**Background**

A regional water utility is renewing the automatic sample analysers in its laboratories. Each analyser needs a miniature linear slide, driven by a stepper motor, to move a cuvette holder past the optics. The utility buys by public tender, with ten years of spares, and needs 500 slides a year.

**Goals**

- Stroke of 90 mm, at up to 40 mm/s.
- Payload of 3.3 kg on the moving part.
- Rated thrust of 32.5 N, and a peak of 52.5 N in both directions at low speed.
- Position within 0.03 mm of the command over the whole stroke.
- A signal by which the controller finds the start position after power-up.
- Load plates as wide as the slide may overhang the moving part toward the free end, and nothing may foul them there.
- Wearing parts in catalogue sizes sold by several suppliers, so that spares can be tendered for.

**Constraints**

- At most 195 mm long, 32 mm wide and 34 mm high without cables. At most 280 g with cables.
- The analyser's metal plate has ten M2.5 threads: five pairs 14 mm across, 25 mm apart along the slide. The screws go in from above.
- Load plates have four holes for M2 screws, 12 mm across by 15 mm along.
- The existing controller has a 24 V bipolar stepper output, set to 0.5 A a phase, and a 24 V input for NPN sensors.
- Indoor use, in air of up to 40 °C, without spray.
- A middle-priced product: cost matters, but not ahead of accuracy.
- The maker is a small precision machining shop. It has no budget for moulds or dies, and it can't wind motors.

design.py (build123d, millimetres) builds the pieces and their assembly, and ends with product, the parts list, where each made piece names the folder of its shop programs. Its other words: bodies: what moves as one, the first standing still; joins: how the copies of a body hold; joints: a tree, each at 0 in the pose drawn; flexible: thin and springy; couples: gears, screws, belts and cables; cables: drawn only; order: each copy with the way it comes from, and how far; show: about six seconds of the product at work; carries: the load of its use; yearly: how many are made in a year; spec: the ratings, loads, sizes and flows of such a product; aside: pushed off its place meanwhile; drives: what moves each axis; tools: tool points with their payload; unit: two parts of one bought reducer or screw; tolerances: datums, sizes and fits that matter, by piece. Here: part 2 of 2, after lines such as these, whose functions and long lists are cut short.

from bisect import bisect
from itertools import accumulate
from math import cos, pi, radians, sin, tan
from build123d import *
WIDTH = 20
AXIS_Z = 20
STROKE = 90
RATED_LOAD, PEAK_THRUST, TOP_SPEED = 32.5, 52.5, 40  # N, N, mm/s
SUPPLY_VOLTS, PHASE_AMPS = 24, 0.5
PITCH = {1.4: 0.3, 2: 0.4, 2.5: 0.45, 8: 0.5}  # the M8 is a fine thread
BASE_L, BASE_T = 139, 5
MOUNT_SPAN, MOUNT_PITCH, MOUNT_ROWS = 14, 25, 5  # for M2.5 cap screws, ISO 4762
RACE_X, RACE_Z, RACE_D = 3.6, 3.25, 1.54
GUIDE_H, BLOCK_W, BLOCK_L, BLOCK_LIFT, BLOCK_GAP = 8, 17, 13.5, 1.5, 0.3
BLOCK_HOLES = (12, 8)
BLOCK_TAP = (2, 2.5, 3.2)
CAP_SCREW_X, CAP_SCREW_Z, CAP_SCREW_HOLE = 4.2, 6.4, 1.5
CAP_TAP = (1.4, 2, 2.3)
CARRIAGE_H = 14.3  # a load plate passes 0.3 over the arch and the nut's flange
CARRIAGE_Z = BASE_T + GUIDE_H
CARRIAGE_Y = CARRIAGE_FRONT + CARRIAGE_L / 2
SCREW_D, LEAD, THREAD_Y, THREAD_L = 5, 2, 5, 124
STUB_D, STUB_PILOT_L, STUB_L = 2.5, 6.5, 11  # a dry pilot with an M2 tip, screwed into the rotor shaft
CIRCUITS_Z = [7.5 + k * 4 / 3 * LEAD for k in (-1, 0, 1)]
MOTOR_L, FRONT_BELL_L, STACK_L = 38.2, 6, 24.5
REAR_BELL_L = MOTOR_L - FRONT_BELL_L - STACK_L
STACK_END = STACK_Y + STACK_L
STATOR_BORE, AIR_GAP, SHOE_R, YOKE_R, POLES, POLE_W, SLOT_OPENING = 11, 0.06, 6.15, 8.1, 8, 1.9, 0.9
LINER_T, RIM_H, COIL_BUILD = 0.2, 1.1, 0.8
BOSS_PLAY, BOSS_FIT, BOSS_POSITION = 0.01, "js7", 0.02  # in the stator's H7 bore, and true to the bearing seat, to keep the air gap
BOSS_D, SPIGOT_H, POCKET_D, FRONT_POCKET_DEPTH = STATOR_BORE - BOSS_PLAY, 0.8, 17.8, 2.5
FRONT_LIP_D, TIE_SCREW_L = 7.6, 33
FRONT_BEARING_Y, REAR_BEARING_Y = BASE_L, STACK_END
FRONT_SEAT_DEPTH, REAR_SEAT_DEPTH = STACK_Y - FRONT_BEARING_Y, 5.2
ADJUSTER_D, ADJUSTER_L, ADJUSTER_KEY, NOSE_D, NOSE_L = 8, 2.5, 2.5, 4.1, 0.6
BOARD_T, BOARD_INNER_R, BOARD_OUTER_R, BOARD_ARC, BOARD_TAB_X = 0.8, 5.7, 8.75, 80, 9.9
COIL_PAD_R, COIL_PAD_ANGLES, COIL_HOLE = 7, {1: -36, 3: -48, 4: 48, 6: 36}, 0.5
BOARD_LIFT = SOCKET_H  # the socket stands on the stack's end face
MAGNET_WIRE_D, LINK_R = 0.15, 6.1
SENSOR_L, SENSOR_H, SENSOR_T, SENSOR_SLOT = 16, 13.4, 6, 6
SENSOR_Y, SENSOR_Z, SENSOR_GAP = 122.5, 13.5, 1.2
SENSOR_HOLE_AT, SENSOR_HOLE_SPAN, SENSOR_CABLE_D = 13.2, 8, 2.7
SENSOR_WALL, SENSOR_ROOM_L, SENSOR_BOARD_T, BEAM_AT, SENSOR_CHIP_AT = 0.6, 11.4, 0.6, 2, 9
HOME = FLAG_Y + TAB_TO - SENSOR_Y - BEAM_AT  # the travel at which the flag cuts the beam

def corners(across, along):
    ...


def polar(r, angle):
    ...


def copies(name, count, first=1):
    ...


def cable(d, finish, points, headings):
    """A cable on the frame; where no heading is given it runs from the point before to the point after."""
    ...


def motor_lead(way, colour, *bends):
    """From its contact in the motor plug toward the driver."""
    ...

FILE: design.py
def sensor_lead(*bends):
    """From the sensor's board toward the controller."""
    in_sensor = [(WIDTH / 2 + SENSOR_GAP + SENSOR_T / 2, SENSOR_Y + y, SENSOR_Z) for y in (SENSOR_CHIP_AT + BEAM_AT / 2, SENSOR_L + 1)]
    return cable(SENSOR_CABLE_D, "black rubber", [*in_sensor, *bends], {0: REAR, 1: REAR})


def coil_link(start, end, lift, to_board=False):
    """Magnet wire from the coil at one angle, round the bearing boss, to the coil or through the board's hole at another."""
    def behind_stack(r, angle, height):
        x, down = polar(r, angle)
        return x, STACK_END + height, AXIS_Z - down
    end_turn, steps = LINER_T + COIL_BUILD, abs(end - start) // 18
    points = [behind_stack(COIL_PAD_R, start, end_turn), *[behind_stack(LINK_R, start + (end - start) * k / steps, lift) for k in range(1, steps)]]
    ends = [behind_stack(COIL_PAD_R, end, height) for height in ((BOARD_LIFT, BOARD_LIFT + BOARD_T) if to_board else (end_turn,))]
    return cable(MAGNET_WIRE_D, "copper", points + ends, {0: REAR, **{len(points) + k: REAR if to_board else FRONT for k in range(len(ends))}})


GUIDE = "linear guide MGN7C with 139 mm rail"
BALL_SCREW = "ball screw 0502 C7 with flanged nut, ends machined to order"
STATOR = "frameless hybrid stepper motor stator 20 mm, wound, 2 phases 0.5 A 12.5 ohm"
ROTOR = "frameless hybrid stepper motor rotor, 50 teeth, two stacks, ground after bonding to 0.005 run-out"
SENSOR = "slot photo sensor NPN 5-24 V 15 mA with cable"
ANODISED = "black anodised"
LAMINATIONS = "electrical steel M400-50A"  # insulated sheets of 0.5, each stack drawn as one solid

NUT = ["Ball nut-1", *copies("Deflector", len(CIRCUITS_Z)), *copies("Nut balls", len(CIRCUITS_Z))]
FLANGE_SCREWS = [*copies("Flange screw", 2), *copies("Upper flange screw", 2)]
BLOCK = ["Guide block-1", *copies("End cap", 2), *copies("Wiper", 2), *copies("Wiper screw", 4), *copies("Ball retainer", 2), *copies("Guide balls", 2)]
ROTOR_STACKS = [*copies("Rotor core", 4), *copies("Rotor magnet", 2), *copies("Rotor pin", 2)]
WOUND_STATOR = ["Stator stack-1", "Front insulator-1", "Rear insulator-1", *copies("Coil", POLES)]
UP, DOWN, FRONT, REAR, SIDE = [0, 0, 1], [0, 0, -1], [0, -1, 0], [0, 1, 0], [1, 0, 0]

product = {
    "name": "NEMA 8 ball screw linear stage, 90 mm stroke",
    "yearly": 500,
    "pieces": {
        "Base": {"folder": "base", "material": "aluminium 6061-T6", "finish": ANODISED},
        "Front support": {"folder": "front_support", "material": "aluminium 6061-T6", "finish": ANODISED},
        "Motor bracket": {"folder": "motor_bracket", "material": "aluminium 6061-T6", "finish": ANODISED},
        "Carriage": {"folder": "carriage", "material": "aluminium 6061-T6", "finish": ANODISED},
        "Front bell": {"folder": "front_bell", "material": "aluminium 6061-T6", "finish": ANODISED},
        "Rear bell": {"folder": "rear_bell", "material": "aluminium 6061-T6", "finish": ANODISED,
                      "threads": [{"male": False, "d": ADJUSTER_D, "pitch": PITCH[ADJUSTER_D], "from": [0, 0, REAR_BELL_L], "to": [0, 0, REAR_SEAT_DEPTH]}]},
        "Sensor spacer": {"folder": "sensor_spacer", "material": "aluminium 6061-T6", "finish": ANODISED},
        "Rotor shaft": {"folder": "rotor_shaft", "material": "stainless steel 303", "finish": "stainless steel"},
        "Preload adjuster": {"folder": "preload_adjuster", "material": "stainless steel 303", "finish": "stainless steel",
                             "threads": [{"male": True, "d": ADJUSTER_D, "pitch": PITCH[ADJUSTER_D], "from": [0, 0, ADJUSTER_L], "to": [0, 0, 0]}]},
        "Preload shim": {"folder": "preload_shim", "material": "stainless steel 304", "finish": "stainless steel"},
        "Flag": {"folder": "flag", "material": "steel C45", "finish": "blackened steel"},
        "Terminal board": {"folder": "terminal_board", "material": "FR4", "finish": "green plastic"},
        "Rail": {"bought": GUIDE, "material": "stainless steel 420", "finish": "stainless steel", "grams": 30.5},
        "Guide block": {"bought": GUIDE, "material": "stainless steel 420", "finish": "stainless steel", "grams": 7.8, "threads": [
            *[{"male": False, "d": 2, "pitch": PITCH[2], "from": [x, y, GUIDE_H], "to": [x, y, GUIDE_H - BLOCK_TAP[1]]} for x, y in corners(*BLOCK_HOLES)],
            *[{"male": False, "d": 1.4, "pitch": PITCH[1.4], "from": [x, y, CAP_SCREW_Z], "to": [x, y * (1 - 2 * CAP_TAP[1] / BLOCK_L), CAP_SCREW_Z]}
              for x, y in corners(2 * CAP_SCREW_X, BLOCK_L)]]},
        "End cap": {"bought": GUIDE, "material": "acetal (POM)", "finish": "black plastic", "grams": 0.3},
        "Wiper": {"bought": GUIDE, "material": "rubber NBR", "finish": "black rubber", "grams": 0.1},
        "Wiper screw": {"bought": GUIDE, "material": "stainless steel 304", "finish": "stainless steel", "grams": 0.09,
                        "threads": [{"male": True, "d": 1.4, "pitch": PITCH[1.4], "from": [0, 0, 0], "to": [0, 0, -6]}]},
        "Ball retainer": {"bought": GUIDE, "material": "stainless spring steel 301", "finish": "stainless steel", "grams": 0.013},
        "Guide balls": {"bought": GUIDE, "material": "bearing steel 100Cr6", "finish": "chrome", "grams": 0.33},
        "Ball screw": {"bought": BALL_SCREW, "material": "alloy steel 42CrMo4", "finish": "chrome", "grams": 19.3,
                       "threads": [{"male": True, "d": 2, "pitch": PITCH[2], "from": [0, 0, FRONT_BEARING_Y + STUB_PILOT_L], "to": [0, 0, FRONT_BEARING_Y + STUB_L]}]},
        "Ball nut": {"bought": BALL_SCREW, "material": "alloy steel 42CrMo4", "finish": "#57534f steel", "grams": 8},
        "Deflector": {"bought": BALL_SCREW, "material": "acetal (POM)", "finish": "black plastic", "grams": 0.04},
        "Nut balls": {"bought": BALL_SCREW, "material": "bearing steel 100Cr6", "finish": "chrome", "grams": 0.046},
        "Stator stack": {"bought": STATOR, "material": LAMINATIONS, "finish": "#24252a paint", "grams": 39},
        "Front insulator": {"bought": STATOR, "material": "PA6-GF30", "finish": "white plastic", "grams": 0.3},
        "Rear insulator": {"bought": STATOR, "material": "PA6-GF30", "finish": "white plastic", "grams": 0.3},
        "Coil": {"bought": STATOR, "material": "copper", "finish": "copper", "grams": 0.5},
        "Rotor core": {"bought": ROTOR, "material": LAMINATIONS, "finish": "steel", "grams": 2.6},
        "Rotor magnet": {"bought": ROTOR, "material": "sintered steel", "finish": "nickel", "grams": 0.42},  # NdFeB
        "Rotor pin": {"bought": ROTOR, "material": "stainless steel 316", "finish": "stainless steel", "grams": 0.14},
        "Motor bearing outer": {"bought": "BEARING 684"},
        "Motor bearing inner": {"bought": "BEARING 684"},
        "Front bearing outer": {"bought": "BEARING 683"},
        "Front bearing inner": {"bought": "BEARING 683"},
        "Disc spring": {"bought": "disc spring DIN 2093 C 8, 8 x 4.2 x 0.2", "material": "spring steel", "finish": "blackened steel", "grams": 0.06, "flexible": True},
        "Motor socket": {"bought": "side-entry through-hole socket, 6 ways at 1.5 mm pitch, 1 A 50 V", "material": "PA6", "finish": "#e4e4dc plastic", "grams": 0.25},
        "Motor plug": {"bought": "crimp plug, 6 ways at 1.5 mm pitch, 1 A 50 V", "material": "PA6", "finish": "#e4e4dc plastic", "grams": 0.15},
        "Label": {"bought": "self-adhesive oval label", "material": "PET", "finish": "#d8dcf0 plastic", "grams": 0.02},
        "Home sensor": {"bought": SENSOR, "material": "PBT-GF30", "finish": "#26272c plastic", "grams": 1},
        "Sensor window": {"bought": SENSOR, "material": "PC", "finish": "#8c1218 plastic", "grams": 0.04},
        "Sensor circuit": {"bought": SENSOR, "material": "FR4", "finish": "green plastic", "grams": 0.2},
        "Foot screw": {"bought": "ISO4762 M2.5x6", "finish": "stainless steel"},
        "Flange screw": {"bought": "ISO4762 M2.5x6", "finish": "stainless steel"},
        "Upper flange screw": {"bought": "ISO4762 M2.5x5", "finish": "stainless steel"},
        "Rail screw": {"bought": "ISO4762 M2x6", "finish": "stainless steel"},
        "Carriage screw": {"bought": "ISO4762 M2x4", "finish": "blackened steel"},
        "Motor screw": {"bought": "ISO4762 M2x10", "finish": "#57534f steel"},
        "Tie screw": {"bought": "stepper tie screw M2 x 33, cross pan head", "material": "bolt steel 23MnB4", "finish": "zinc steel", "grams": 0.8,
                      "threads": [{"male": True, "d": 2, "pitch": PITCH[2], "from": [0, 0, 0], "to": [0, 0, -TIE_SCREW_L]}]},
        "Sensor screw": {"bought": "ISO7045 M2x10", "finish": "blackened steel"},
        "Flag screw": {"bought": "ISO7045 M2x4", "finish": "blackened steel"},
    },
    "bodies": {
        "frame": ["Base-1"],
        "carriage": ["Carriage-1", *BLOCK, *NUT, *copies("Carriage screw", 4), *FLANGE_SCREWS, "Flag-1", *copies("Flag screw", 2)],
        "rotor": ["Ball screw-1", "Rotor shaft-1", *ROTOR_STACKS, *copies("Motor bearing inner", 2), "Front bearing inner-1"],
    },
    # The motor bearings are push fits, which the disc springs keep on their shoulders. The socket's epoxy bed on the stack takes the plug's push and pull.
    "joins": [
        *[[core, "Rotor shaft-1", "glue"] for core in copies("Rotor core", 4)],
        ["Ball screw-1", "Rotor shaft-1", "glue"],  # low-strength thread locker on the M2 tip only, which the 2 mm key undoes
        ["Front bearing outer-1", "Front support-1", "glue"],
        ["Motor socket-1", "Terminal board-1", "solder"],
        ["Motor socket-1", "Stator stack-1", "glue"],
        ["Terminal board-1", "Rear insulator-1", "glue"],
        ["Motor plug-1", "Motor socket-1", "press"],  # held by its contacts' friction, and pulled out by hand
        ["Label-1", "Stator stack-1", "glue"],
    ],
    # The range is the controller's, from the home signal: the flange screws meet the support 1.5 past its end, and the carriage meets the bracket 1.5 behind home.
    "joints": [
        {"name": "travel", "type": "slide", "on": "frame", "moves": "carriage", "at": [0, CARRIAGE_Y, BASE_T + RACE_Z], "axis": FRONT, "range": [HOME, HOME + STROKE]},
        {"name": "screw", "type": "hinge", "on": "frame", "moves": "rotor", "at": [0, FRONT_BEARING_Y, AXIS_Z], "axis": REAR},
    ],
    "couples": [{"follows": "screw", "drive": "travel", "ratio": 360 / LEAD, "between": ["Ball screw-1", "Ball nut-1"], "unit": True}],
    # Peak thrust holds at low speed only. The screw back-drives, so an upright load falls without current.
    "drives": [{"joint": "travel", "by": ["Stator stack-1", "Rotor core-1"], "rated": RATED_LOAD, "peak": PEAK_THRUST, "speed": TOP_SPEED, "brake": False}],
    "tools": [{"on": "Carriage-1", "at": [0, CARRIAGE_Y, CARRIAGE_Z + CARRIAGE_H], "payload_kg": 3.3}],
    "carries": [{"on": ["Carriage-1"], "newtons": RATED_LOAD}],
    "tolerances": {bell: {"general": "ISO 2768-mK", "features": [{"at": [0, BOSS_D / 2, -SPIGOT_H / 2], "size": BOSS_FIT, "position": BOSS_POSITION}]}
                   for bell in ("Front bell", "Rear bell")},
    # Motor rail: 24 V from an outside bipolar chopper, 0.5 A a phase, on 28 AWG leads and 1 A contacts; the machine's stop button cuts it.
    #   Phase A: red leads, ways 3 and 6, terminal board, coils 1, 3, 5 and 7 in series, 12.5 ohm.
    #   Phase B: green leads, ways 1 and 4, terminal board, coils 2, 4, 6 and 8 in series, 12.5 ohm.
    # Sensor rail: 5 to 24 V, 15 mA, from the controller by the black cable: brown plus, blue ground, black to the home input, white unused.
    # In each phase every second coil is reversed. The 320 mm leads and the sensor's cable are drawn cut short
    "cables": [
        motor_lead(1, "#3fae78", (20.5, 170, 20), (31, 170, 17.6), (41, 177.5, 17), (52, 185, 17), (68, 190, 16), (85, 206, 17)),
        motor_lead(3, "#c02a45", (18, 171, 19), (32, 171, 15.2), (41, 178, 15), (50, 187, 15), (69, 191.5, 14), (85, 204, 15)),
        motor_lead(4, "#2f9461", (19, 171, 17.7), (32, 171, 14.2), (40, 176, 14), (50, 186, 14), (69, 195.5, 13), (86, 208.5, 15)),
        motor_lead(6, "#c02a45", (18, 171, 15.8), (32, 174, 13.5), (41, 181, 13), (52, 190.5, 13), (69, 193, 12), (86, 208, 13.8)),
        sensor_lead((15, 151, 15.7), (25, 162, 20.5), (48, 175, 22), (60.5, 179.5, 20), (82.5, 186, 13)),
        *[coil_link(angle, angle + 90, 1.8) for angle in (0, 90, 180)],
        *[coil_link(angle, angle + 90, 2.3) for angle in (45, 135, 225)],
        *[coil_link(angle, COIL_PAD_ANGLES[way], 2.6, to_board=True) for way, angle in ((1, -45), (3, -90), (4, 45), (6, 0))],
    ],
    # Every screw goes in with low-strength thread locker, which has a join only at the ball screw's stub
    "order": [
        {"group": "motor", "steps": [
            {"put": ["Rotor shaft-1"]},
            {"group": "rotor stacks", "steps": [  # at the rotor's maker
                {"put": ["Rotor core-1", "Rotor magnet-1", "Rotor core-2", *copies("Rotor pin", 2)]},
                {"put": ["Rotor core-3", "Rotor magnet-2", "Rotor core-4"], "from": REAR, "travel": 15}]},
            {"put": ["@rotor stacks"], "from": REAR, "travel": 35},  # there too; then the teeth are ground from the shaft's journals
            {"put": ["Motor bearing inner-1", "Motor bearing outer-1"], "from": FRONT, "travel": 12},
            {"put": ["Motor bearing inner-2", "Motor bearing outer-2"], "from": REAR, "travel": 42},
            {"put": ["Front bell-1"], "from": FRONT, "travel": 25},
            {"group": "stator", "steps": [
                {"put": WOUND_STATOR},
                {"group": "board", "steps": [{"put": ["Terminal board-1"]}, {"put": ["Motor socket-1"], "from": FRONT, "travel": 10}]},
                {"put": ["@board"], "from": REAR, "travel": 12}]},  # then the coil ends are soldered
            {"put": ["@stator"], "from": REAR, "travel": 95},
            {"group": "rear end", "steps": [
                {"put": ["Rear bell-1"]},
                {"put": ["Preload adjuster-1"], "from": REAR, "travel": 10},
                {"put": ["Disc spring-2"], "from": FRONT, "travel": 10},
                {"put": ["Disc spring-1"], "from": FRONT, "travel": 14},
                {"put": ["Preload shim-1"], "from": FRONT, "travel": 18}]},
            {"put": ["@rear end"], "from": REAR, "travel": 130},
            # The adjuster stays backed off until these are tight. It is then turned in until the shaft lifts at 58 N, and locked.
            {"put": copies("Tie screw", 4), "from": REAR, "travel": 170}]},
        {"put": ["Base-1"]},
        {"put": ["Rail-1", *BLOCK], "from": UP, "travel": 20},
        {"put": [*copies("Rail screw", 7), "Rail screw-9"], "from": UP, "travel": 20},
        {"put": ["Rail screw-8"], "from": UP, "travel": 20, "aside": {part: [0, -30, 0] for part in BLOCK}},
        {"put": ["Motor bracket-1"], "from": UP, "travel": 20},
        # Bracket and support are held against the same flank of the rail as their screws are tightened, so the screw lies parallel to it.
        {"put": copies("Foot screw", 2, first=3), "from": DOWN, "travel": 15},
        {"put": ["@motor"], "from": REAR, "travel": 40},
        {"put": copies("Motor screw", 4), "from": FRONT, "travel": 14, "aside": {part: [0, -STROKE, 0] for part in BLOCK}},
        {"put": ["Carriage-1"], "from": UP, "travel": 25},
        {"put": copies("Carriage screw", 4), "from": UP, "travel": 25},
        # The nut stays on its screw. A key through the adjuster turns the rotor shaft onto the stub, with ten times the motor's torque.
        {"put": ["Ball screw-1", *NUT], "from": FRONT, "travel": 60},
        # These and the carriage's screws are tightened at home, where the nut centres on the screw.
        # The flange's four screws get 0.3 N m and no more, from a torque driver: the upper pair's threads are short.
        {"put": FLANGE_SCREWS, "from": FRONT, "travel": 15},
        {"put": ["Front support-1"], "from": FRONT, "travel": 15},
        {"put": copies("Foot screw", 2), "from": DOWN, "travel": 15},
        {"put": ["Front bearing outer-1", "Front bearing inner-1"], "from": FRONT, "travel": 25},  # sets with the carriage run forward
        {"put": ["Flag-1"], "from": SIDE, "travel": 15},
        {"put": copies("Flag screw", 2), "from": SIDE, "travel": 15},
        {"put": copies("Sensor spacer", 2), "from": SIDE, "travel": 15},
        {"put": ["Home sensor-1", "Sensor window-1", "Sensor circuit-1"], "from": SIDE, "travel": 15},
        {"put": copies("Sensor screw", 2), "from": SIDE, "travel": 15},
        {"put": ["Motor plug-1"], "from": SIDE, "travel": 15},
        {"put": ["Label-1"], "from": UP, "travel": 10},
    ],
    "show": [{"move": {"travel": HOME}, "seconds": 0.4},
             {"move": {"travel": HOME + STROKE}, "seconds": STROKE / TOP_SPEED, "steady": True},
             *[{"move": {"travel": HOME + STROKE * thirds / 3}, "seconds": 1.3} for thirds in (2, 1, 0)]],
    "spec": {
        "grams": 250,
        "size": [None, BASE_L + MOTOR_L, AXIS_Z + WIDTH / 2],
        "volts": SUPPLY_VOLTS,
        "loads": [{"on": "Carriage-1", "newtons": PEAK_THRUST, "way": way} for way in (FRONT, REAR)],
        "mates": [["Base-1", f"holes {MOUNT_PITCH}"], ["Carriage-1", "M2"]],
    },
}
